**Hand-over after the visit: driven pulley with centrifugal clutch, 50 to 60 cc scooters**

The customer sells spare parts to scooter workshops. He wants the complete rear unit of the belt drive: a pulley whose groove opens and closes to change the ratio, with a centrifugal clutch that pulls the scooter away. He plans 100,000 a year and wants to pay about 18 euros ex works.

**What it must fit**
- Gearbox shaft: the unit turns freely on a hardened 17 mm journal and a 12 mm seat, their centres 41 mm apart.
- Belt: 18 mm wide, 30 degree V. Its length lets it run at 113 mm diameter in low gear.
- Clutch bell, splined to the shaft: 107 mm bore when new, scrapped at 107.5 mm.
- Room: 130 mm diameter, 76 mm length. Mass up to 1.6 kg.
- Workshops undo these units with a 39 mm socket.
- Seen from the bell, it turns anticlockwise.

**What it must do**
- Change the belt's running diameter by a factor of at least 1.4.
- Carry 9 N·m in low gear, with 600 N of belt pull, and survive 8,000 rpm.
- Press the belt sideways with at least 350 N at full throttle in low gear, but with no more than 300 N in top gear with the throttle nearly shut. Otherwise the belt slips or wears early.
- Stand clear of a new bell by at least 0.5 mm all round at idle, which is 600 rpm at this pulley.
- Touch the bell between 1,000 and 1,500 rpm, and carry the full 9 N·m by 2,300 rpm.
- Keep working until the bell is scrapped.

**Where it lives**
Hot, dusty air full of belt and lining wear. Nobody greases it in service, and no grease may reach the belt or the clutch faces.

**Design reasoning**

**What the scooter asks of the unit**

Three loads size it: 9 N·m through the clutch, 600 N of belt pull, and the clutch weights' own pull at 8,000 rpm. Heights below count from the gearbox end.

**A groove that opens 12 mm**

1. **Two 15 degree cones, one sliding.** Shut, their flat centres stand 2 mm apart; open, 14 mm. An 18 mm belt then runs at 2 × (28 + (18 − 14)/(2 tan 15°)) = 71 mm. From 113 mm that is a factor of 1.59. The sheaves are 118 mm across.

2. **Pressed sheaves.** Cast-iron cones 5 mm thick would weigh about 320 g each against 150 g in 2 mm sheet. The unit would grow from 1.37 to about 1.7 kg, over the limit. Turning hub and sheave in one from 118 mm bar would start with 5.9 kg of steel, which the price rules out. So one die presses both sheaves from DC01, and each is laser-welded to a 54 mm flange: one on the hub, one on the sliding sleeve. Nitrocarburising gives the weldments a wear skin without a quench.

3. **A needle bearing under the belt.** The shut groove's middle is at 12.8 mm, the bearing centres at 10 and 51 mm. The needle bearing takes 600 × (51 − 12.8)/41 = 560 N. A 6901 ball bearing locates the unit along the shaft.

**Clamping the belt only when it pulls**

4. **Torque cam beside a soft spring.** With a plain key, the spring alone would have to give 350 N in low gear, and more as the groove opens. That breaks the 300 N limit. Instead, three slots turn the sleeve 30 degrees in its 12 mm stroke. The sliding sheave takes half the torque, so the cam adds 4.5 N·m × 0.524/0.012 m = 196 N.

5. **Main spring.** Wire 3.8 mm, 55 mm outside, four active coils, 95 mm free: 80,000 × 3.8⁴/(8 × 51.2³ × 4) = 3.9 N/mm. It gives 200 N at 43.4 mm and about 250 N at 31.4 mm. Six coils are solid at 22.8 mm.

6. **Rollers in grease.** An 8 mm roller on each guide pin runs in an 8.2 mm slot, whose round ends stop the travel. Lip seals close the sleeve's ends. A drawn collar over two O-rings covers the slots, traps the pins and carries the spring.

**Shoes that pull themselves on**

7. **Three pivoted shoes, toes leading.** At mid-lining the bell's push has a 35 mm lever about the pivot, and friction has 37 mm. At friction 0.37 a leading shoe presses 1/(1 − 0.37 × 37/35) = 1.64 times as hard as without friction; a trailing one, 0.72 times. By estimate the leading shoes carry 9 N·m from 1,990 rpm. Trailing ones would need about 2,700. Self-locking would take a friction of 35/37 = 0.95; the compound has 0.45 at most.

8. **Zinc, not aluminium.** Aluminium has about 40 % of zinc's density. With springs softened to keep the same biting speed, the same shoe would carry 9 N·m only from about 2,700 rpm.

9. **Shoe springs.** Each pulls one shoe's arm towards the next shoe's heel: 5.5 mm of stretch at about 10 N/mm gives about 56 N. The arm's lever is 26 mm, but the pull on the shoe's own heel takes 5 mm off it. The shoes rest on rubber dampers, which quieten the stop.

10. **Linings shaped for the biting position.** They are 3 mm thick at their thinner edge and become concentric with the bell after 2.5 degrees of swing, so the whole face bears. The shoe may swing on to 7 degrees: 4.5 degrees × 39 mm radius is 3.1 mm a quarter turn from the pivot, the whole lining there.

**Holding the pivots at 8,000 rpm**

11. **A side plate ties the pins' free ends.** If only a shoe's toe bears, its pin is pulled by an estimated 1,450 N. The drive plate, 2.5 mm S355, sees about 220 MPa at 500 N by estimate. With free pin ends, 1,450 N would make that 640 MPa, past yield. From about 500 N the pins have crossed the play of the ring's holes, and the rest of the three pulls balances in the ring.

12. **One nut holds the clutch.** M28 × 1, 39 mm across flats, at 55 N·m clamps with about 55/(0.2 × 0.028) = 9.8 kN. Friction of 0.15 at 15 mm radius holds 22 N·m, with two flats behind it.

**How each piece is made**

- Sheaves: blanked, pressed, pierced; belt faces skimmed after welding.
- Hub and cam sleeve: 16MnCr5, cold-forged, turned and milled; ground after nitrocarburising.
- Guide pins: 16MnCr5, headed, case-hardened, ground. Rollers: 100Cr6, turned, hardened, ground.
- Seal collar and spring cup: drawn DC01, blackened.
- Drive plate: pressed, with all holes pierced after forming. Side plate: blanked S355.
- Pivot and stop pins: cold-headed C10C, zinc plated, riveted.
- Shoes: die-cast with draft, pivot hole reamed. Linings: hot-pressed phenolic friction compound, bonded, then cut to the bell's radius.
- Dampers: moulded FKM rubber. Springs: coiled and stress-relieved.
- Nut: blanked S235, bored and threaded.
- Bought: both bearings, snap ring, lip seals, O-rings, E-clips.

**Order of assembly**

1. Weld, skim, nitrocarburise and grind both sheave halves.
2. From the gearbox end, press in the ball bearing, fit its snap ring, then press in the needle bearing.
3. Fit seals and O-rings to the sleeve and slide it onto the hub.
4. Put rollers and pins through the slots, grease them, and slip on the collar.
5. Aside, rivet the pins to the drive plate and push on the dampers. Fit the three lined shoes together, because toes and heels overlap. Hook in the springs; add side plate and clips.
6. Stack spring, cup and clutch, hold them down in a fixture, and tighten the nut with thread locker.

**Check against the brief**

- Shaft and 39 mm socket: met, with 17 and 12 mm bores at 51 − 10 = 41 mm centres and a nut 39 mm across flats.
- Turning anticlockwise: met, the toes point that way and the belt's torque shuts the cam.
- Room: met, 118 mm by 68.7 mm in 130 by 76. Mass: met, 1.37 kg of 1.6.
- Diameter change: met, 1.59 against 1.4.
- Side force: met by calculation, 396 N in low gear (at least 350) and about 250 N from the spring in top gear (at most 300).
- Clearance at idle, 0.5 mm: met with the shoes at rest, 0.85 mm at the linings' pivot ends and about 1.7 mm at the toes. By estimate the shoes are back on their dampers below 855 rpm; to be tested.
- Touching the bell: estimated at 1,245 rpm, to be tested. An error of 0.5 mm in a spring's length shifts it by about 40 rpm.
- 9 N·m by 2,300 rpm: estimated from 1,990, to be tested.
- Working until the bell is scrapped: the shoes reach 107.5 mm; whether the linings last that long is to be tested.
- 600 N belt pull: to be tested. The sheave seams see an estimated 70 MPa stress range and need a fatigue test.
- 8,000 rpm: to be tested.
- No grease outside: sealed, to be tested.
- Hot dust, no greasing: not shown. Creep of the hot zinc shoes must be worked out, and seals and dry pivots run in dust.
- 18 euros: not costed; quotes for 100,000 a year are needed. Shared sheave tooling, pressings, forgings and castings serve it.

Trade-offs, two of them hazards that stay open. A printed warning sheet, not written yet, must go into every box but cures neither:
- Only the bell ends the shoes' swing, so the unit must never be spun without it. A workshop may still run the engine with the bell off, so the sheet must forbid it, and the clutch needs its own stop just beyond full lining wear.
- A longer belt could climb to 115.7 mm, onto the rounded rim. I must ask the customer for the belt's length tolerance; the sheaves may have to grow.
- The needle bearing has only a 0.29 mm step behind it, so a shouldered mandrel sets its depth.
- The nut alone holds the main spring's preload, so removing it needs a press or clamp. With just a socket, 200 N would throw the clutch at the mechanic, so the sheet must also tell him to clamp the clutch down before he undoes the nut, then to ease the clamp off until the spring is slack, about 52 mm further out. The hub still lacks a catch to hold the drive plate once the nut is off.

design.py (build123d, millimetres) builds the pieces and their assembly, and ends with product, the parts list, where each made piece names the folder of its shop programs. Its other words: bodies: what moves as one, the first standing still; joins: how the copies of a body hold; joints: a tree, each at 0 in the pose drawn; flexible: thin and springy; stops: copies that meet at the end of a range; springs: their two ends; order: each copy with the way it comes from, and how far; show: about six seconds of the product at work; stands: false if it is held, hung or bolted down; mounted: what a wall, door or bench holds; set: formed after fitting; hosted: borne by the machine named in part_of; part_of: the larger machine; yearly: how many are made in a year; spec: the ratings, loads, sizes and flows of such a product.

FILE: design.py
"""Scooter driven pulley with a three-shoe centrifugal clutch."""
from math import acos, degrees, hypot, radians, sqrt, tan

from build123d import *


# Sheaves, for a 30 degree V-belt 18 wide: it runs from 113 across, 0.7 short of shut, to 71 when open
SHEAVE_D, SHEAVE_H, SHEAVE_T = 118, 11.8, 2
CONE, RIM_BEND = 15, 1.2
SHEAVE_FLAT_R, CONE_BEND, SHEAVE_GAP = 28, 4, 2
SEAM_D, SEAM_LAND = 54, 1.5  # each cone is butt-welded to a flange that tapers to the sheet's thickness
STROKE, TWIST = 12, 30  # the sliding sheave turns clockwise as it opens; 4.5 N m on it shuts it with 195 N

# Hub
HUB_L, HUB_BORE, HUB_CHAMFER = 68.7, 21, 0.7
THREAD_D, FLATS = 28, 25.5
THREAD_PITCH, THREAD_L = 1, 6.8
SLIDE_D, SLIDE_PLAY = 34, 0.03
TAIL_D, HUB_FLANGE_T, FLANGE_ROOT = 32, 5, 1
RELIEF_D, RELIEF_W = 33.4, 1.5
EDGE, LEAD_IN = 0.5, 1.2  # broken edges, and the length of the cones that seals pass
SLIP, PUNCHED_PLAY = 0.1, 0.2  # play of what goes by hand into reamed and into punched holes

# Bearings on the gearbox shaft; each is sealed on its outer side, which shuts in the grease behind the guide pins' holes
BALL_BORE, BALL_D, BALL_W, BALL_RING_D = 12, 24, 6, 15.8  # ball bearing 6901-RS
NEEDLE_BORE, NEEDLE_D, NEEDLE_W = 17, 25, 18  # drawn-cup needle bearing
BALL_Z, NEEDLE_Z, BALL_GRIP, NEEDLE_GRIP = 48, 1, 0.01, 0.02  # seats M7 and N6
RING_D, RING_T, RING_W, RING_GAP, RING_GROOVE_W = 25.2, 1.2, 2.6, 4, 1.3  # DIN 472
CHAMBER_D, CHAMBER_TOP = 24.4, 44  # grease room between the bearings

# Torque cam
SLEEVE_D, SLEEVE_L, SLEEVE_FLANGE_T = 44, 33.2, 3.2
GREASE_D, GREASE_W = 35, 4
SEAL_D, SEAL_W, SEAL_LIP_D, SEAL_WALL, SEAL_GRIP, SEAL_LEAD = 39, 3, 33.6, 0.8, 0.3, 0.3
ORING_BORE, ORING_CORD, ORING_GROOVE_W, ORING_SPAN = 42, 1.5, 2, 24.5
GUIDES, GUIDE_Z, GUIDE_PLAY = 3, 37, 0.04
GUIDE_D, GUIDE_L, GUIDE_HEAD_D, GUIDE_HEAD_H = 5, 8.5, 7, 1.2
ROLLER_D, ROLLER_W, ROLLER_EDGE, SLOT_W = 8, 3.5, 0.2, 8.2

# Main spring and its seats
SPRING_D, SPRING_WIRE, SPRING_END_ANGLE = 55, 3.8, -130
SPRING_COILS, SPRING_FREE = 4, 95  # 200 N shut and 250 N open
SEAT_T, SEAT_BEND, COLLAR_D, COLLAR_LIP = 0.8, 1.6, 59, 3.2
COLLAR_BORE, COLLAR_H, COLLAR_HOLE, COLLAR_ROOT = 44.4, 32, 36, 1
CUP_D, CUP_H, CUP_HOLE = 59, 5, 46.5

# Drive plate and nut; angles count anticlockwise from a pivot
PLATE_D, PLATE_T, PLATE_Z, PLATE_ROLL = 95, 2.5, 57, 0.5
DOME_H, DOME_FLAT_R, DOME_BEND, FOOT_BEND = 3.8, 27.3, 6, 0.6
HOLE_D, VENTS, VENT_R, VENT_ANGLE = 7, 6, 23.5, -5
SPANNER_R, SPANNER_ANGLE = 38, 21.5
NUT_FLATS, NUT_D, NUT_T, NUT_ROLL, NUT_ANGLE = 39, 42, 4, 0.7, 32.5  # its short thread is at half of yield at 55 N m
NUT_SINK = 120  # countersunk on both faces

# Pins on the plate
PIVOT_R, PIVOT_COLLAR_D, PIVOT_HEAD_D = 39, 13, 9
STOP_R, STOP_ANGLE, STOP_HEAD_D = 40.5, 96, 5.5
RIVET_H, CROWN_D, CROWN_H = 0.8, 6, 0.4
PIVOT_D, PIVOT_PLAY, END_PLAY = 8, 0.08, 0.5
PIVOT_TAIL, PIVOT_END, PIVOT_ROOT = 6, 1.5, 0.3
SIDE_D, SIDE_BORE, SIDE_T, EAR_R, EAR_BLEND = 85, 61, 1.2, 6.5, 3  # side plate
CLIP_BORE, CLIP_D, CLIP_T, CLIP_MOUTH, CLIP_GROOVE_W = 6, 12, 0.7, 5.3, 0.75  # DIN 6799
STOP_D, STOP_TAIL = 4.5, 3.5
DAMPER_D, DAMPER_L, DAMPER_GRIP = 9, 5, 0.3

# Shoes and linings: 104 across at rest; rim and lining are concentric with the bell once the shoe has swung by BITE
SHOES, SHOE_Z, SHOE_H = 3, 40, 16
TOE_ANGLE, TOE_CORNER, KNEE_RADIUS, DRAFT = 114.5, 1, 15, 1
BOSS_R, BOSS_H, BOSS_GAP, STEP_Y = 7, 12.5, 0.6, 12
LINING_T, LINING_FROM, LINING_TO, LINING_BEVEL = 3, 30.5, 105, 1.5
BELL_BORE, SHOE_INNER_R = 107, 32
BITE, WORN, SWING = 2.5, 4, 7  # the swing at which a lining meets the bell: new, at its limit of 2, and worn away
LUG_Z, LUG_T, LUG_R, WEB_T = 3.5, 3, 4.5, 1.5
BAY_INNER_R, BAY_R, BAY_H, BAY_SIDE = 26, 45, 10, 6.5
CORE_DRAFT, CORE_CORNER = 2.5, 2
BOSS_POCKET, TOE_POCKET, HEEL_ROOM = (37.5, 43, 10, 34), (39, 44, 66, 86), (BAY_INNER_R, BAY_R, -30, -11)  # radii and angles

PULL_D, PULL_WIRE, PULL_COILS, PULL_FREE = 9, 1.5, 12, 32  # the free length is taken inside the hooks
HOOK_HOLE, HOOK_EDGE, HOOK_ROOM = 3.5, 5.5, 7
ARM_HOOK_R, ARM_HOOK_ANGLE = 42, 43
HEEL_HOOK_R, HEEL_HOOK_ANGLE = 38, -15.5


def polar(radius, angle):
    return Vector(radius, 0).rotate(Axis.Z, angle)


# Places that follow from the sizes
JOURNAL_D = SLIDE_D - SLIDE_PLAY
HUB_SHOULDER = PLATE_Z + DOME_H
FLANGE_D, LAND_D = SEAM_D - SLIP, SEAM_D - 2 * SEAM_LAND
FLANGE_Z = SHEAVE_H - SHEAVE_T
TAIL_L = SHEAVE_H - HUB_FLANGE_T
BALL_SEAT, BALL_TOP = BALL_D - BALL_GRIP, BALL_Z + BALL_W
NEEDLE_SEAT, NEEDLE_TOP = NEEDLE_D - NEEDLE_GRIP, NEEDLE_Z + NEEDLE_W
COLLAR_Z = SHEAVE_H + SHEAVE_GAP + SHEAVE_T
SLEEVE_Z = COLLAR_Z - SLEEVE_FLANGE_T
SPRING_Z = COLLAR_Z + SEAT_T
SPRING_L = HUB_SHOULDER - SEAT_T - SPRING_Z
GUIDE_ANGLES = [k * 360 / GUIDES for k in range(GUIDES)]
ROLLER_R = (SLIDE_D + ROLLER_W) / 2
SLOT_Z = GUIDE_Z - STROKE / 2 - SLEEVE_Z
LEAD = 360 * STROKE / TWIST
SLOT_TWIST = TWIST - degrees((SLOT_W - ROLLER_D) / hypot(ROLLER_R, STROKE / radians(TWIST)))  # its round ends stop the roller
SLOT_RISE = LEAD * SLOT_TWIST / 360
ORING_ZS = (SLOT_Z - ORING_SPAN / 2, SLOT_Z + ORING_SPAN / 2)
PLATE_HOLES = [(HOLE_D, VENT_R, VENTS, VENT_ANGLE), (HOLE_D, SPANNER_R, SHOES, SPANNER_ANGLE),
               (PIVOT_TAIL, PIVOT_R, SHOES, 0), (STOP_TAIL, STOP_R, SHOES, STOP_ANGLE)]
CLIP_Z = SHOE_Z - SIDE_T - CLIP_T
PIVOT_COLLAR_H = PLATE_Z - SHOE_Z - BOSS_H - END_PLAY
PIVOT_L = PLATE_Z - CLIP_Z + PIVOT_END
SHOE_PITCH = 360 / SHOES
LINING_ARC, LINING_ANGLE = LINING_TO - LINING_FROM, (LINING_FROM + LINING_TO) / 2
PIVOT, STOP = polar(PIVOT_R, 0), polar(STOP_R, STOP_ANGLE)
LINING_R, SHOE_R = BELL_BORE / 2, BELL_BORE / 2 - LINING_T
ARC_CENTRE = PIVOT - PIVOT.rotate(Axis.Z, BITE)
ARM_HOOK, HEEL_HOOK = polar(ARM_HOOK_R, ARM_HOOK_ANGLE), polar(HEEL_HOOK_R, HEEL_HOOK_ANGLE)
PULL = HEEL_HOOK.rotate(Axis.Z, SHOE_PITCH) - ARM_HOOK
ALONG_PULL = Plane(ARM_HOOK, x_dir=PULL).location
EYE_D = PULL_D - 2 * PULL_WIRE
PULL_FITTED = round(PULL.length - HOOK_HOLE, 1)  # inside the hooks: 5.5 of stretch, 56 N
PULL_L = PULL_FITTED + PULL_WIRE
UP = (Align.CENTER, Align.CENTER, Align.MIN)
DOWN = (Align.CENTER, Align.CENTER, Align.MAX)


def corners(sketch, *points):
    """The corners of a sketch that lie nearest to the points."""
    return [sketch.vertices().sort_by_distance(Vector(point))[0] for point in points]


def steps(*rows, bottom=0):
    """The outline of a turned face from the bottom up, through rows of (diameter, top)."""
    lows = [bottom, *[top for _, top in rows]]
    return [(d / 2, z) for (d, top), low in zip(rows, lows) for z in (low, top)]


def lead_in(d, z):
    """The corner that is turned off where a seal slides on."""
    with BuildSketch() as corner, Locations((d / 2, z)):
        Polygon((0, 0), (-EDGE, 0), (0, -LEAD_IN), align=None)
    return corner.sketch


def sector(inner, outer, start, end, corner=0):
    """A part of a ring between two angles."""
    with BuildSketch() as ring:
        Circle(outer)
        Circle(inner, mode=Mode.SUBTRACT)
        Polygon((0, 0), *[polar(2 * outer, a) for a in (start, (start + end) / 2, end)], align=None, mode=Mode.INTERSECT)
        if corner:
            fillet(ring.vertices(), corner)
    return ring.sketch


def tube(outside, bore, length, mouth=0):
    """A plain ring; with a mouth, a clip."""
    with BuildPart() as ring:
        with BuildSketch():
            Circle(outside / 2)
            Circle(bore / 2, mode=Mode.SUBTRACT)
            if mouth:
                Rectangle(outside, mouth, align=(Align.MIN, Align.CENTER), mode=Mode.SUBTRACT)
        extrude(amount=length)
    return ring.part


def flange(root_d, root_t, top):
    """The outline of a flange for a sheave, from its thick root out to the seam."""
    return [(root_d / 2, top - root_t), (LAND_D / 2, top - SHEAVE_T), (FLANGE_D / 2, top - SHEAVE_T), (FLANGE_D / 2, top)]


def make_sheave(stock=0):
    """A pressed cone with a turned rim, belt face up; stock lies on the belt's side."""
    t, top, slope, mitre = SHEAVE_T + stock, SHEAVE_H + stock, tan(radians(CONE)), tan(radians(CONE / 2))
    rim, flat, back_flat = SHEAVE_D / 2, SHEAVE_FLAT_R + stock * mitre, SHEAVE_FLAT_R - SHEAVE_T * mitre
    face = [(flat, top), (rim, top - (rim - flat) * slope)]
    back = [(back_flat, FLANGE_Z), (rim - t, FLANGE_Z - (rim - t - back_flat) * slope)]
    with BuildPart() as cone:
        with BuildSketch(Plane.XZ) as section:
            Polygon((0, FLANGE_Z), *back, (rim - t, 0), (rim, 0), *face[::-1], (0, top), align=None)
            for inside, outside, bend in zip(back, face, (CONE_BEND, RIM_BEND)):
                fillet(corners(section, inside), bend)
                fillet(corners(section, outside), bend + t)
        revolve()
        Hole(SEAM_D / 2)
    return cone.part


def make_hub():
    outside = [(TAIL_D / 2, 0), *flange(TAIL_D, HUB_FLANGE_T, SHEAVE_H),
               *steps((RELIEF_D, SHEAVE_H + RELIEF_W), (JOURNAL_D, HUB_SHOULDER), (THREAD_D, HUB_L), bottom=SHEAVE_H)]
    inside = steps((NEEDLE_SEAT, NEEDLE_TOP), (CHAMBER_D, CHAMBER_TOP), (BALL_SEAT, BALL_Z - RING_GROOVE_W), (RING_D, BALL_Z),
                   (BALL_SEAT, BALL_TOP - RING_GROOVE_W), (CHAMBER_D, BALL_TOP), (HUB_BORE, HUB_L))
    with BuildPart() as hub:
        with BuildSketch(Plane.XZ) as section:
            Polygon(*outside, *inside[::-1], align=None)
            add(lead_in(JOURNAL_D, HUB_SHOULDER), mode=Mode.SUBTRACT)
            fillet(corners(section, (TAIL_D / 2, TAIL_L)), FLANGE_ROOT)
            with Locations((CHAMBER_D / 2, CHAMBER_TOP)):  # a cone leads the ball bearing into its seat
                Polygon((0, 0), ((BALL_SEAT - CHAMBER_D) / 2, 0), (0, -LEAD_IN), align=None)
        revolve()
        chamfer(hub.edges().group_by(Axis.Z)[0], EDGE)
        chamfer(hub.edges().group_by(Axis.Z)[-1], HUB_CHAMFER)
        with BuildSketch(Plane.XY.offset(HUB_SHOULDER)):  # two flats key the drive plate
            Circle(SLIDE_D / 2)
            Rectangle(2 * SLIDE_D, FLATS, mode=Mode.SUBTRACT)
        extrude(amount=HUB_L - HUB_SHOULDER, mode=Mode.SUBTRACT)
        with Locations((0, 0, GUIDE_Z)), PolarLocations(0, GUIDES):
            Cylinder(GUIDE_D / 2, SLIDE_D, rotation=(0, 90, 0), align=UP, mode=Mode.SUBTRACT)
    return hub.part


def cam_slot():
    """The room that a radial roller sweeps along a left-hand helix, so that it bears on each flank along a line."""
    with BuildPart() as slot:
        with BuildLine(mode=Mode.PRIVATE):
            rails = [Helix(LEAD, SLOT_RISE, d / 2, lefthand=True) for d in (SLIDE_D - ROLLER_W, SLEEVE_D + ROLLER_W)]
        thicken(Face.make_surface_from_curves(*rails), SLOT_W / 2, both=True)
        with Locations(Location(), Location((0, 0, SLOT_RISE), -SLOT_TWIST)):
            Cylinder(SLOT_W / 2, SLEEVE_D, rotation=(0, 90, 0), align=UP)
    return slot.part


def make_cam_sleeve():
    outside = [*flange(SLEEVE_D, SLEEVE_FLANGE_T, SLEEVE_FLANGE_T), *steps((SLEEVE_D, SLEEVE_L), bottom=SLEEVE_FLANGE_T)]
    inside = steps((SEAL_D, SEAL_W), (SLIDE_D, SLEEVE_L - SEAL_W), (SEAL_D, SLEEVE_L))
    with BuildPart() as sleeve:
        with BuildSketch(Plane.XZ) as section:
            Polygon(*outside, *inside[::-1], align=None)
            add(lead_in(SLEEVE_D, SLEEVE_L), mode=Mode.SUBTRACT)
            fillet(corners(section, inside[1], inside[-2]), EDGE)
            fillet(corners(section, outside[-2]), FLANGE_ROOT)
            chamfer(corners(section, inside[0], inside[-1]), SEAL_LEAD)
            with Locations(*[(SLEEVE_D / 2, z) for z in ORING_ZS]):
                Rectangle(SLEEVE_D - ORING_BORE, ORING_GROOVE_W, mode=Mode.SUBTRACT)
            with Locations((SLIDE_D / 2, SLOT_Z)):
                Rectangle(GREASE_D - SLIDE_D, GREASE_W, mode=Mode.SUBTRACT)
        revolve()
        with Locations((0, 0, SLOT_Z - SLOT_RISE / 2)), PolarLocations(0, GUIDES, SLOT_TWIST / 2):
            add(cam_slot(), mode=Mode.SUBTRACT)
    return sleeve.part


def make_guide_pin(shank=GUIDE_D - GUIDE_PLAY):
    with BuildPart() as pin:
        Cylinder(shank / 2, GUIDE_L, align=DOWN)
        Cylinder(GUIDE_HEAD_D / 2, GUIDE_HEAD_H, align=UP)
        chamfer(pin.edges().sort_by(Axis.Z)[0], EDGE)
        fillet(pin.edges().sort_by(Axis.Z)[-1], EDGE)
    return pin.part


def make_guide_roller():
    with BuildPart() as roller:
        Cylinder(ROLLER_D / 2, ROLLER_W)
        chamfer(roller.edges().filter_by(GeomType.CIRCLE), ROLLER_EDGE)
        Hole(GUIDE_D / 2)
    return roller.part


def make_lip_seal():
    outer, lip, heel = (SEAL_D + SEAL_GRIP) / 2, SEAL_LIP_D / 2, (SLIDE_D + EDGE) / 2
    with BuildPart() as seal:
        with BuildSketch(Plane.XZ) as section:
            Polygon((heel, 0), (outer, 0), (outer, SEAL_W), (outer - SEAL_WALL, SEAL_W), (outer - SEAL_WALL, SEAL_WALL),
                    (heel + SEAL_WALL, SEAL_WALL), (lip + SEAL_WALL, SEAL_W - EDGE), (lip, SEAL_W - EDGE), align=None)
            chamfer(corners(section, (outer, SEAL_W)), EDGE)
        revolve()
    return seal.part


def make_seal_collar():
    bore, lip, t = COLLAR_BORE / 2, COLLAR_D / 2, SEAT_T
    with BuildPart() as collar:
        with BuildSketch(Plane.XZ) as section:
            Polygon((0, COLLAR_H - t), (bore, COLLAR_H - t), (bore, 0), (lip, 0), (lip, COLLAR_LIP), (lip - t, COLLAR_LIP),
                    (lip - t, t), (bore + t, t), (bore + t, COLLAR_H), (0, COLLAR_H), align=None)
            for inside, outside, bend in [((bore, COLLAR_H - t), (bore + t, COLLAR_H), SEAT_BEND),
                                          ((bore + t, t), (bore, 0), COLLAR_ROOT), ((lip - t, t), (lip, 0), SEAT_BEND)]:
                fillet(corners(section, inside), bend)
                fillet(corners(section, outside), bend + t)
        revolve()
        Hole(COLLAR_HOLE / 2)
    return collar.part


def make_spring_cup():
    with BuildPart() as cup:
        Cylinder(CUP_D / 2, CUP_H, align=DOWN)
        fillet(cup.edges().sort_by(Axis.Z)[-1], SEAT_BEND + SEAT_T)
        offset(amount=-SEAT_T, openings=cup.faces().sort_by(Axis.Z)[0])
        Hole(CUP_HOLE / 2)
    return cup.part


def make_main_spring():
    return tube(SPRING_D, SPRING_D - 2 * SPRING_WIRE, SPRING_L)


def make_drive_plate(trimmed=True):
    slope = degrees(acos(1 - DOME_H / (DOME_BEND + FOOT_BEND)))
    with BuildPart() as plate:
        with BuildSketch(Plane.XZ):
            with BuildLine():
                for z in (0, PLATE_T):
                    flat = Line((0, DOME_H + z), (DOME_FLAT_R, DOME_H + z))
                    shoulder = JernArc(flat @ 1, flat % 1, DOME_BEND - PLATE_T + z, -slope)
                    foot = JernArc(shoulder @ 1, shoulder % 1, FOOT_BEND + PLATE_T - z, slope)
                    Line(foot @ 1, (PLATE_D / 2, z))
                Line((0, DOME_H), (0, DOME_H + PLATE_T))
                Line((PLATE_D / 2, 0), (PLATE_D / 2, PLATE_T))
            make_face()
        revolve()
        if trimmed:  # the trimming die rolls the rim's upper edge
            fillet(plate.edges().filter_by(GeomType.CIRCLE).group_by(SortBy.RADIUS)[-1].sort_by(Axis.Z)[-1], PLATE_ROLL)
        with BuildSketch():
            Circle((THREAD_D + PUNCHED_PLAY) / 2)
            Rectangle(2 * THREAD_D, FLATS + PUNCHED_PLAY, mode=Mode.INTERSECT)
        extrude(amount=DOME_H + PLATE_T, mode=Mode.SUBTRACT)
        for d, radius, count, angle in PLATE_HOLES:
            with PolarLocations(radius, count, angle):
                Hole(d / 2)
    return plate.part


def make_plate_nut(bore=THREAD_D):
    with BuildPart() as nut:
        with BuildSketch():
            RegularPolygon(NUT_FLATS / 2, 6, major_radius=False)
            Circle(NUT_D / 2, mode=Mode.INTERSECT)
        extrude(amount=NUT_T)
        fillet(nut.edges().group_by(Axis.Z)[-1], NUT_ROLL)
        if bore:
            with Locations(Pos(0, 0, NUT_T), Rot(180, 0, 0)):
                CounterSinkHole(bore / 2, bore / 2 + EDGE, counter_sink_angle=NUT_SINK)
    return nut.part


def make_pivot_pin():
    with BuildPart() as pin:
        Cylinder(PIVOT_COLLAR_D / 2, PIVOT_COLLAR_H, align=DOWN)
        fillet(pin.edges().filter_by(GeomType.CIRCLE), EDGE)
        Cylinder((PIVOT_D - PIVOT_PLAY) / 2, PIVOT_L, align=DOWN)
        fillet(pin.edges(Select.NEW), PIVOT_ROOT)
        chamfer(pin.edges().sort_by(Axis.Z)[0], EDGE)
        with BuildSketch(Plane.XZ), Locations((PIVOT_D / 2, CLIP_Z - PLATE_Z + CLIP_GROOVE_W / 2)):
            Rectangle(PIVOT_D - CLIP_BORE, CLIP_GROOVE_W)
        revolve(mode=Mode.SUBTRACT)
        Cylinder(PIVOT_TAIL / 2, PLATE_T, align=UP)
        with Locations((0, 0, PLATE_T)):  # the head as riveted, with its raised middle
            Cylinder(PIVOT_HEAD_D / 2, RIVET_H, align=UP)
        fillet(pin.edges().sort_by(Axis.Z)[-1], EDGE)
        with Locations((0, 0, PLATE_T + RIVET_H)):
            Cone(CROWN_D / 2, CROWN_D / 2 - 2 * CROWN_H, CROWN_H, align=UP)
    return pin.part


def make_side_plate():
    """It ties the free ends of the pivot pins once the shoes' pull, from about 500 N each, has sprung them out across its play."""
    with BuildPart() as plate:
        with BuildSketch() as outline:
            Circle(SIDE_D / 2)
            with PolarLocations(PIVOT_R, SHOES):
                Circle(EAR_R)
            fillet(outline.vertices().sort_by_distance((0, 0, 0))[:2 * SHOES], EAR_BLEND)
        extrude(amount=SIDE_T)
        Hole(SIDE_BORE / 2)
        with PolarLocations(PIVOT_R, SHOES):
            Hole((PIVOT_D + PUNCHED_PLAY) / 2)
    return plate.part


def make_stop_pin():
    with BuildPart() as pin:
        Cylinder(STOP_D / 2, DAMPER_L, align=DOWN)
        chamfer(pin.edges().sort_by(Axis.Z)[0], EDGE)
        Cylinder(STOP_TAIL / 2, PLATE_T, align=UP)
        with Locations((0, 0, PLATE_T)):  # the head as riveted
            Cylinder(STOP_HEAD_D / 2, RIVET_H, align=UP)
        fillet(pin.edges().sort_by(Axis.Z)[-1], EDGE)
    return pin.part


def make_damper():
    with BuildPart() as damper:
        Cylinder(DAMPER_D / 2, DAMPER_L, align=UP)
        fillet(damper.edges().sort_by(Axis.Z)[0], EDGE)
        Hole((STOP_D - DAMPER_GRIP) / 2)
    return damper.part

def shoe_body():
    side, next_boss = PIVOT_R + BOSS_R, polar(PIVOT_R, SHOE_PITCH)
    with BuildPart() as body:
        with BuildSketch() as outline:
            add(sector(SHOE_INNER_R, LINING_R, 0, TOE_ANGLE))
            with Locations(ARC_CENTRE):
                Circle(SHOE_R, mode=Mode.INTERSECT)
            Rectangle(2 * side, 4 * SHOE_R, mode=Mode.INTERSECT)
            with Locations(PIVOT):
                Circle(BOSS_R)
            SlotCenterPoint((next_boss.X, 0), next_boss, 2 * (BOSS_R + BOSS_GAP), mode=Mode.SUBTRACT)  # the toe laps over the next boss
            fillet(outline.vertices().sort_by(Axis.X)[:3], TOE_CORNER)
            fillet(corners(outline, (side, sqrt(SHOE_R**2 - side**2))), KNEE_RADIUS)
        extrude(amount=SHOE_H, taper=DRAFT)
        fillet(body.edges().group_by(Axis.Z)[-1], EDGE)
        with BuildSketch():  # heel, for the spring of the shoe behind
            SlotCenterPoint((PIVOT + HEEL_HOOK) / 2, HEEL_HOOK, 2 * LUG_R)
        extrude(amount=LUG_Z + LUG_T, taper=CORE_DRAFT)
    return body.part

def cored(outline, face, floor):
    """The room that a tapered core takes, from a face of the casting to a rounded floor."""
    with BuildPart() as core:
        extrude(outline.moved(Pos(0, 0, face)), amount=floor - face)
        draft(core.faces().sort_by(Axis.Z)[1:-1], Plane((0, 0, face), z_dir=(0, 0, floor - face)), CORE_DRAFT)
        fillet(core.edges().filter_by_position(Axis.Z, floor - EDGE, floor + EDGE), EDGE)
    return core.part


def hook_room(face, floor):
    """Room for a spring's hook on one side of the bar that it hangs on."""
    with BuildSketch() as room, Locations(ALONG_PULL):
        SlotCenterPoint((HOOK_ROOM / 2, 0), (0, 0), HOOK_ROOM)
    return cored(room.sketch, face, floor)


def under_pockets():
    """A bay for the spring and the next shoe's heel, room under both hooks, and a pocket that thins the boss."""
    with BuildSketch() as bay:  # at speed the spring lies against its straight wall
        add(sector(BAY_INNER_R, BAY_R, 0, SHOE_PITCH))
        with Locations(ALONG_PULL * Pos(HOOK_EDGE, -BAY_SIDE)):
            Rectangle(BELL_BORE, BELL_BORE, align=Align.MIN, mode=Mode.INTERSECT)
        fillet(bay.vertices(), CORE_CORNER)
    return [cored(bay.sketch, 0, BAY_H), hook_room(0, LUG_Z), cored(sector(*HEEL_ROOM, CORE_CORNER), 0, LUG_Z),
            cored(sector(*BOSS_POCKET, CORE_CORNER), 0, BOSS_H - WEB_T)]


def hook_holes():
    """Their walls are saddles of the hooks' own radius."""
    with BuildPart() as holes, Locations((0, 0, LUG_Z + LUG_T / 2)), Locations(ARM_HOOK, HEEL_HOOK):
        Cylinder(HOOK_HOLE, LUG_T)
        Torus((HOOK_HOLE + EYE_D) / 2, EYE_D / 2, mode=Mode.SUBTRACT)
    return holes.part


def make_shoe():
    arm = STOP - PIVOT
    with BuildSketch() as damper_slot:  # its drafted walls squeeze the rubber all the way; it is open inward, so only the bell ends the swing
        SlotArc(Edge.make_circle(arm.length, Plane(PIVOT, x_dir=arm), 0, 2 * SWING), DAMPER_D)
    with BuildSketch() as collar_step, Locations(PIVOT):
        Rectangle(4 * BOSS_R, 2 * STEP_Y)
    with BuildPart() as shoe:
        add(shoe_body())
        add(cored(collar_step.sketch, SHOE_H, BOSS_H), mode=Mode.SUBTRACT)
        for outline in (damper_slot.sketch, sector(*TOE_POCKET, CORE_CORNER)):
            add(cored(outline, SHOE_H, BAY_H + WEB_T), mode=Mode.SUBTRACT)
        add([*under_pockets(), hook_room(SHOE_H, LUG_Z + LUG_T), hook_holes()], mode=Mode.SUBTRACT)
        with Locations(PIVOT):
            Hole(PIVOT_D / 2)
    return shoe.part


def make_lining(stock=0):
    slope, face = tan(radians(DRAFT)), LINING_R + stock
    lean = LINING_T * slope
    with BuildPart() as lining:
        with BuildSketch(Plane.XZ.rotated((0, 0, -LINING_ARC / 2))):  # its back follows the shoe's draft
            Polygon((SHOE_R, lean), (face, 0), (face, SHOE_H), (SHOE_R - SHOE_H * slope, SHOE_H - lean), align=None)
        revolve(revolution_arc=LINING_ARC)
        chamfer(lining.edges().filter_by(Axis.Z), LINING_BEVEL + stock)
    return lining.part


def make_shoe_spring():
    eye_r, neck = (EYE_D + PULL_WIRE) / 2, EYE_D + PULL_WIRE / 2
    with BuildPart() as spring:  # the coils as a tube, and the hooks as closed eyes up to the middle of their wire
        with Locations((0, 0, neck)):
            add(tube(PULL_D, EYE_D, PULL_L - 2 * neck))
        with Locations((0, 0, eye_r), (0, 0, PULL_L - eye_r)):
            Torus(eye_r, PULL_WIRE / 2, rotation=(90, 0, 0))
        Cylinder(PULL_D, PULL_L, align=UP, mode=Mode.INTERSECT)
    return spring.part


SHOE_PLACES = [Rot(0, 0, k * SHOE_PITCH) for k in range(SHOES)]
GUIDE_PLACES = [Rot(0, 0, angle) * Pos(ROLLER_R, 0, GUIDE_Z) * Rot(0, 90, 0) for angle in GUIDE_ANGLES]
PULL_START = ARM_HOOK + (PULL - PULL.normalized() * PULL_L) / 2 + (0, 0, SHOE_Z + LUG_Z + LUG_T / 2)
PULL_PLACE = Plane(PULL_START, x_dir=(0, 0, -1), z_dir=PULL).location

if __name__ == "__main__":
    sheave, pin, roller, seal = make_sheave(), make_guide_pin(), make_guide_roller(), make_lip_seal()
    pivot_pin, stop_pin, damper = make_pivot_pin(), make_stop_pin(), make_damper()
    shoe, lining, shoe_spring = make_shoe(), make_lining(), make_shoe_spring()
    o_ring = Torus((ORING_BORE + ORING_CORD) / 2, ORING_CORD / 2)
    clip = tube(CLIP_D, CLIP_BORE, CLIP_T, CLIP_MOUTH)
    assembly = Compound(children=[
        Location() * make_hub(),  # Hub-1
        Location() * sheave,  # Fixed sheave-1
        Location((0, 0, NEEDLE_Z)) * tube(NEEDLE_D, NEEDLE_BORE, NEEDLE_W),  # Needle bearing-1
        Location((0, 0, BALL_Z)) * tube(BALL_D, BALL_RING_D + SLIP, BALL_W),  # Bearing outer ring-1
        Location((0, 0, BALL_Z)) * tube(BALL_RING_D, BALL_BORE, BALL_W),  # Bearing inner ring-1
        Location((0, 0, BALL_Z - RING_T)) * tube(RING_D, RING_D - 2 * RING_W, RING_T, RING_GAP),  # Snap ring-1
        Location((0, 0, SLEEVE_Z), TWIST / 2) * make_cam_sleeve(),  # Cam sleeve-1
        Location((0, 0, 2 * SHEAVE_H + SHEAVE_GAP), (180, 0, 0)) * sheave,  # Sliding sheave-1
        Location((0, 0, SLEEVE_Z)) * seal,  # Lip seal-1
        Location((0, 0, SLEEVE_Z + SLEEVE_L), (180, 0, 0)) * seal,  # Lip seal-2
        *[Pos(0, 0, SLEEVE_Z + z) * o_ring for z in ORING_ZS],  # O-ring
        *[place * roller for place in GUIDE_PLACES],  # Guide roller
        *[place * Pos(0, 0, ROLLER_W / 2) * pin for place in GUIDE_PLACES],  # Guide pin
        Location((0, 0, COLLAR_Z)) * make_seal_collar(),  # Seal collar-1
        Location((0, 0, SPRING_Z), SPRING_END_ANGLE) * make_main_spring(),  # Main spring-1
        Location((0, 0, HUB_SHOULDER)) * make_spring_cup(),  # Spring cup-1
        Location((0, 0, PLATE_Z)) * make_drive_plate(),  # Drive plate-1
        *[place * Pos(PIVOT_R, 0, PLATE_Z) * pivot_pin for place in SHOE_PLACES],  # Pivot pin
        *[place * Pos(STOP.X, STOP.Y, PLATE_Z) * stop_pin for place in SHOE_PLACES],  # Stop pin
        *[place * Pos(STOP.X, STOP.Y, PLATE_Z - DAMPER_L) * damper for place in SHOE_PLACES],  # Damper
        *[place * Pos(0, 0, SHOE_Z) * shoe for place in SHOE_PLACES],  # Shoe
        *[place * Location(ARC_CENTRE + (0, 0, SHOE_Z), LINING_ANGLE) * lining for place in SHOE_PLACES],  # Lining
        *[place * PULL_PLACE * shoe_spring for place in SHOE_PLACES],  # Shoe spring
        Location((0, 0, SHOE_Z - SIDE_T)) * make_side_plate(),  # Side plate-1
        *[place * Pos(PIVOT_R, 0, CLIP_Z) * clip for place in SHOE_PLACES],  # E-clip
        Location((0, 0, HUB_SHOULDER + PLATE_T), NUT_ANGLE) * make_plate_nut(),  # Plate nut-1
    ])

EACH = range(1, SHOES + 1)
ABOVE, BELOW = {"from": [0, 0, 1], "travel": 70}, {"from": [0, 0, -1], "travel": 70}
product = {
    "name": "Scooter driven pulley with centrifugal clutch",
    "yearly": 100000,
    "part_of": "scooter belt transmission",
    "stands": False,
    "mounted": ["Bearing inner ring-1"],
    "pieces": {
        "Hub": {"folder": "hub", "material": "case-hardening steel 16MnCr5", "finish": "steel", "inside": "#625e5e steel",
                "threads": [{"male": True, "d": THREAD_D, "pitch": THREAD_PITCH, "from": [0, 0, HUB_L], "to": [0, 0, HUB_L - THREAD_L]}]},
        "Fixed sheave": {"folder": "sheave", "material": "steel DC01", "finish": "#5a5857 steel"},
        "Sliding sheave": {"folder": "sheave", "material": "steel DC01", "finish": "#56565a steel"},
        "Cam sleeve": {"folder": "cam_sleeve", "material": "case-hardening steel 16MnCr5", "finish": "#56565a steel"},
        "Guide pin": {"folder": "guide_pin", "material": "case-hardening steel 16MnCr5", "finish": "steel"},
        "Guide roller": {"folder": "guide_roller", "material": "bearing steel 100Cr6", "finish": "steel"},
        "Seal collar": {"folder": "seal_collar", "material": "steel DC01", "finish": "blackened steel"},
        "Main spring": {"folder": "main_spring", "material": "spring steel", "finish": "#463e3a steel"},
        "Spring cup": {"folder": "spring_cup", "material": "steel DC01", "finish": "blackened steel"},
        "Drive plate": {"folder": "drive_plate", "material": "structural steel S355", "finish": "#807d80 steel"},
        "Pivot pin": {"folder": "pivot_pin", "material": "cold-heading steel C10C", "finish": "#a4a7ae zinc steel", "set": True},
        "Stop pin": {"folder": "stop_pin", "material": "cold-heading steel C10C", "finish": "#94959c zinc steel", "set": True},
        "Damper": {"folder": "damper", "material": "rubber FKM", "finish": "black rubber"},
        "Shoe": {"folder": "shoe", "material": "zinc", "finish": "#8f8e94 zinc"},
        # phenolic friction compound with aramid and mineral fibre: 1.6 g/cm3, friction 0.37 to 0.45 up to 250 C
        "Lining": {"folder": "lining", "material": "bakelite", "finish": "#bfa58c plastic"},
        "Shoe spring": {"folder": "shoe_spring", "material": "spring steel", "finish": "steel"},
        "Side plate": {"folder": "side_plate", "material": "structural steel S355", "finish": "zinc steel"},
        "Plate nut": {"folder": "plate_nut", "material": "mild steel S235", "finish": "zinc steel",
                      "threads": [{"male": False, "d": THREAD_D, "pitch": THREAD_PITCH, "from": [0, 0, NUT_T], "to": [0, 0, 0]}]},
        **{f"Bearing {ring} ring": {"bought": "sealed ball bearing 6901-RS 12 x 24 x 6", "material": "steel", "finish": "steel", "grams": grams}
           for ring, grams in (("outer", 7), ("inner", 4))},
        "Needle bearing": {"bought": "sealed drawn-cup needle bearing 17 x 25 x 18", "material": "steel", "finish": "steel", "grams": 26},
        "Snap ring": {"bought": "internal circlip DIN 472 24 x 1.2", "material": "spring steel", "finish": "blackened steel", "flexible": True},
        "Lip seal": {"bought": "grease lip seal 34 x 39 x 3", "material": "rubber NBR", "finish": "black rubber"},  # on a steel ring
        "O-ring": {"bought": "ORING 42x1.5", "material": "rubber NBR"},
        "E-clip": {"bought": "DIN6799 6"},
    },
    "bodies": {  # the rollers also turn on their pins, and each spring flexes between two bodies
        "shaft": ["Bearing inner ring-1"],
        "pulley": ["Hub-1", "Fixed sheave-1", "Needle bearing-1", "Bearing outer ring-1", "Snap ring-1",
                   "Main spring-1", "Spring cup-1", "Drive plate-1", "Side plate-1", "Plate nut-1",
                   *[f"{name}-{k + 1}" for name in ("Guide pin", "Guide roller") for k in range(GUIDES)],
                   *[f"{name}-{n}" for name in ("Pivot pin", "Stop pin", "Damper", "E-clip") for n in EACH]],
        "slider": ["Cam sleeve-1", "Sliding sheave-1", "Seal collar-1", "Lip seal-1", "Lip seal-2", "O-ring-1", "O-ring-2"],
        **{f"shoe {n}": [f"Shoe-{n}", f"Lining-{n}", f"Shoe spring-{n}"] for n in EACH},
    },
    "joins": [
        ["Fixed sheave-1", "Hub-1", "weld"], ["Sliding sheave-1", "Cam sleeve-1", "weld"],  # laser butt seams, right through, skimmed flush
        ["Needle bearing-1", "Hub-1", "press"], ["Bearing outer ring-1", "Hub-1", "press"], ["Snap ring-1", "Hub-1", "snap"],
        ["Lip seal-1", "Cam sleeve-1", "press"], ["Lip seal-2", "Cam sleeve-1", "press"],
        *[[f"{name}-{n}", "Drive plate-1", "stake"] for name in ("Pivot pin", "Stop pin") for n in EACH],
        *[[f"Damper-{n}", f"Stop pin-{n}", "press"] for n in EACH],
        *[[f"E-clip-{n}", f"Pivot pin-{n}", "snap"] for n in EACH],
        *[[f"Lining-{n}", f"Shoe-{n}", "glue"] for n in EACH],  # hot-cured phenolic adhesive
        ["Plate nut-1", "Hub-1", "glue"],  # medium-strength thread locker; the nut is tightened to 55 N m
    ],
    "joints": [
        {"name": "spin", "type": "hinge", "on": "shaft", "moves": "pulley", "at": [0, 0, BALL_Z + BALL_W / 2], "axis": [0, 0, 1],
         "hosted": True},  # the needles run on the scooter's gearbox shaft
        {"name": "shift", "type": "screw", "on": "pulley", "moves": "slider", "at": [0, 0, GUIDE_Z], "axis": [0, 0, 1],
         "pitch": -LEAD, "range": [-TWIST, 0]},  # the belt wedges it open; the spring and the torque on the cam shut it
        # centrifugal force swings a shoe out until the scooter's bell stops it
        *[{"name": f"swing {n}", "type": "hinge", "on": "pulley", "moves": f"shoe {n}", "axis": [0, 0, -1], "range": [0, SWING],
           "at": (place * Pos(PIVOT_R, 0, SHOE_Z + BOSS_H / 2)).position} for n, place in zip(EACH, SHOE_PLACES)],
    ],
    "stops": [
        *[{"joint": "shift", "at": at, "between": ["Cam sleeve-1", "Guide roller-1"]} for at in (0, -TWIST)],
        *[{"joint": f"swing {n}", "at": 0, "between": [f"Shoe-{n}", f"Damper-{n}"]} for n in EACH],
    ],
    "springs": [
        {"copy": "Main spring-1", "from": ["slider", [0, 0, SPRING_Z]], "to": ["pulley", [0, 0, SPRING_Z + SPRING_L]]},
        *[{"copy": f"Shoe spring-{n}", "from": [f"shoe {n}", (place * PULL_PLACE).position],
           "to": [f"shoe {n % SHOES + 1}", (place * PULL_PLACE * Pos(0, 0, PULL_L)).position]} for n, place in zip(EACH, SHOE_PLACES)],
    ],
    "order": [
        {"put": ["Hub-1"]},
        {"put": ["Fixed sheave-1"], **ABOVE},  # the welding fixture holds each belt face square to its flange and level with it
        # each weldment is skimmed, nitrocarburised and ground before bearings and seals go in
        {"put": ["Bearing outer ring-1", "Bearing inner ring-1"], **BELOW},
        {"put": ["Snap ring-1"], **BELOW},
        {"put": ["Needle bearing-1"], **BELOW},
        {"group": "sliding half", "steps": [
            {"put": ["Cam sleeve-1"]}, {"put": ["Sliding sheave-1"], **BELOW},
            {"put": ["Lip seal-1"], **BELOW}, {"put": ["Lip seal-2"], **ABOVE},
            {"put": ["O-ring-1"], **ABOVE}, {"put": ["O-ring-2"], **ABOVE}]},
        {"put": ["@sliding half"], **ABOVE},
        *[{"put": [f"{name}-{n}"], "from": polar(1, angle), "travel": 20}
          for n, angle in enumerate(GUIDE_ANGLES, 1) for name in ("Guide roller", "Guide pin")],
        *[{"put": [copy], **ABOVE} for copy in ("Seal collar-1", "Main spring-1", "Spring cup-1")],
        {"group": "clutch", "steps": [
            {"put": ["Drive plate-1"]},
            *[{"put": [f"{name}-{n}" for n in EACH], **BELOW} for name in ("Pivot pin", "Stop pin", "Damper")],
            *[{"group": f"lined shoe {n}", "steps": [
                {"put": [f"Shoe-{n}"]},
                {"put": [f"Lining-{n}"], "from": polar(1, (n - 1) * SHOE_PITCH + LINING_ANGLE), "travel": 20}]} for n in EACH],
            {"put": [f"@lined shoe {n}" for n in EACH], **BELOW},  # toes and heels overlap, so all three go on together
            {"put": [f"Shoe spring-{n}" for n in EACH], **BELOW},  # each is stretched and hooked in with pliers
            {"put": ["Side plate-1"], **BELOW},
            *[{"put": [f"E-clip-{n}"], "from": polar(-1, (n - 1) * SHOE_PITCH), "travel": 15} for n in EACH]]},
        {"put": ["@clutch"], **ABOVE},  # a fixture holds it down on the spring until the nut is tight
        {"put": ["Plate nut-1"], **ABOVE},
    ],
    "spec": {
        "size": [SHEAVE_D, SHEAVE_D, HUB_L], "grams": 1370,
        "loads": [{"joint": "spin", "newton_metres": 9},  # the engine in low gear
                  {"on": "Fixed sheave-1", "newtons": 600, "way": [0, 0, -1], "at": [50, 0, 6]},  # the belt, over half a turn
                  # a shoe's pull at 8000 rpm if only its toe bears; all three pull at once and balance in the side plate
                  {"on": "Pivot pin-1", "newtons": 1450, "way": [1, 0, 0], "at": [PIVOT_R, 0, SHOE_Z + BOSS_H / 2]}],
    },
    "show": [
        {"move": {"spin": 60}, "seconds": 0.8, "steady": True},
        {"move": {"spin": 180, **{f"swing {n}": WORN for n in EACH}}, "seconds": 1.1, "steady": True},
        {"move": {"spin": 420, "shift": -TWIST}, "seconds": 1.6, "steady": True},
        {"move": {"spin": 630, "shift": 0}, "seconds": 1.5, "steady": True},
        {"move": {"spin": 720, **{f"swing {n}": 0 for n in EACH}}, "seconds": 1.1, "steady": True},
    ],
}
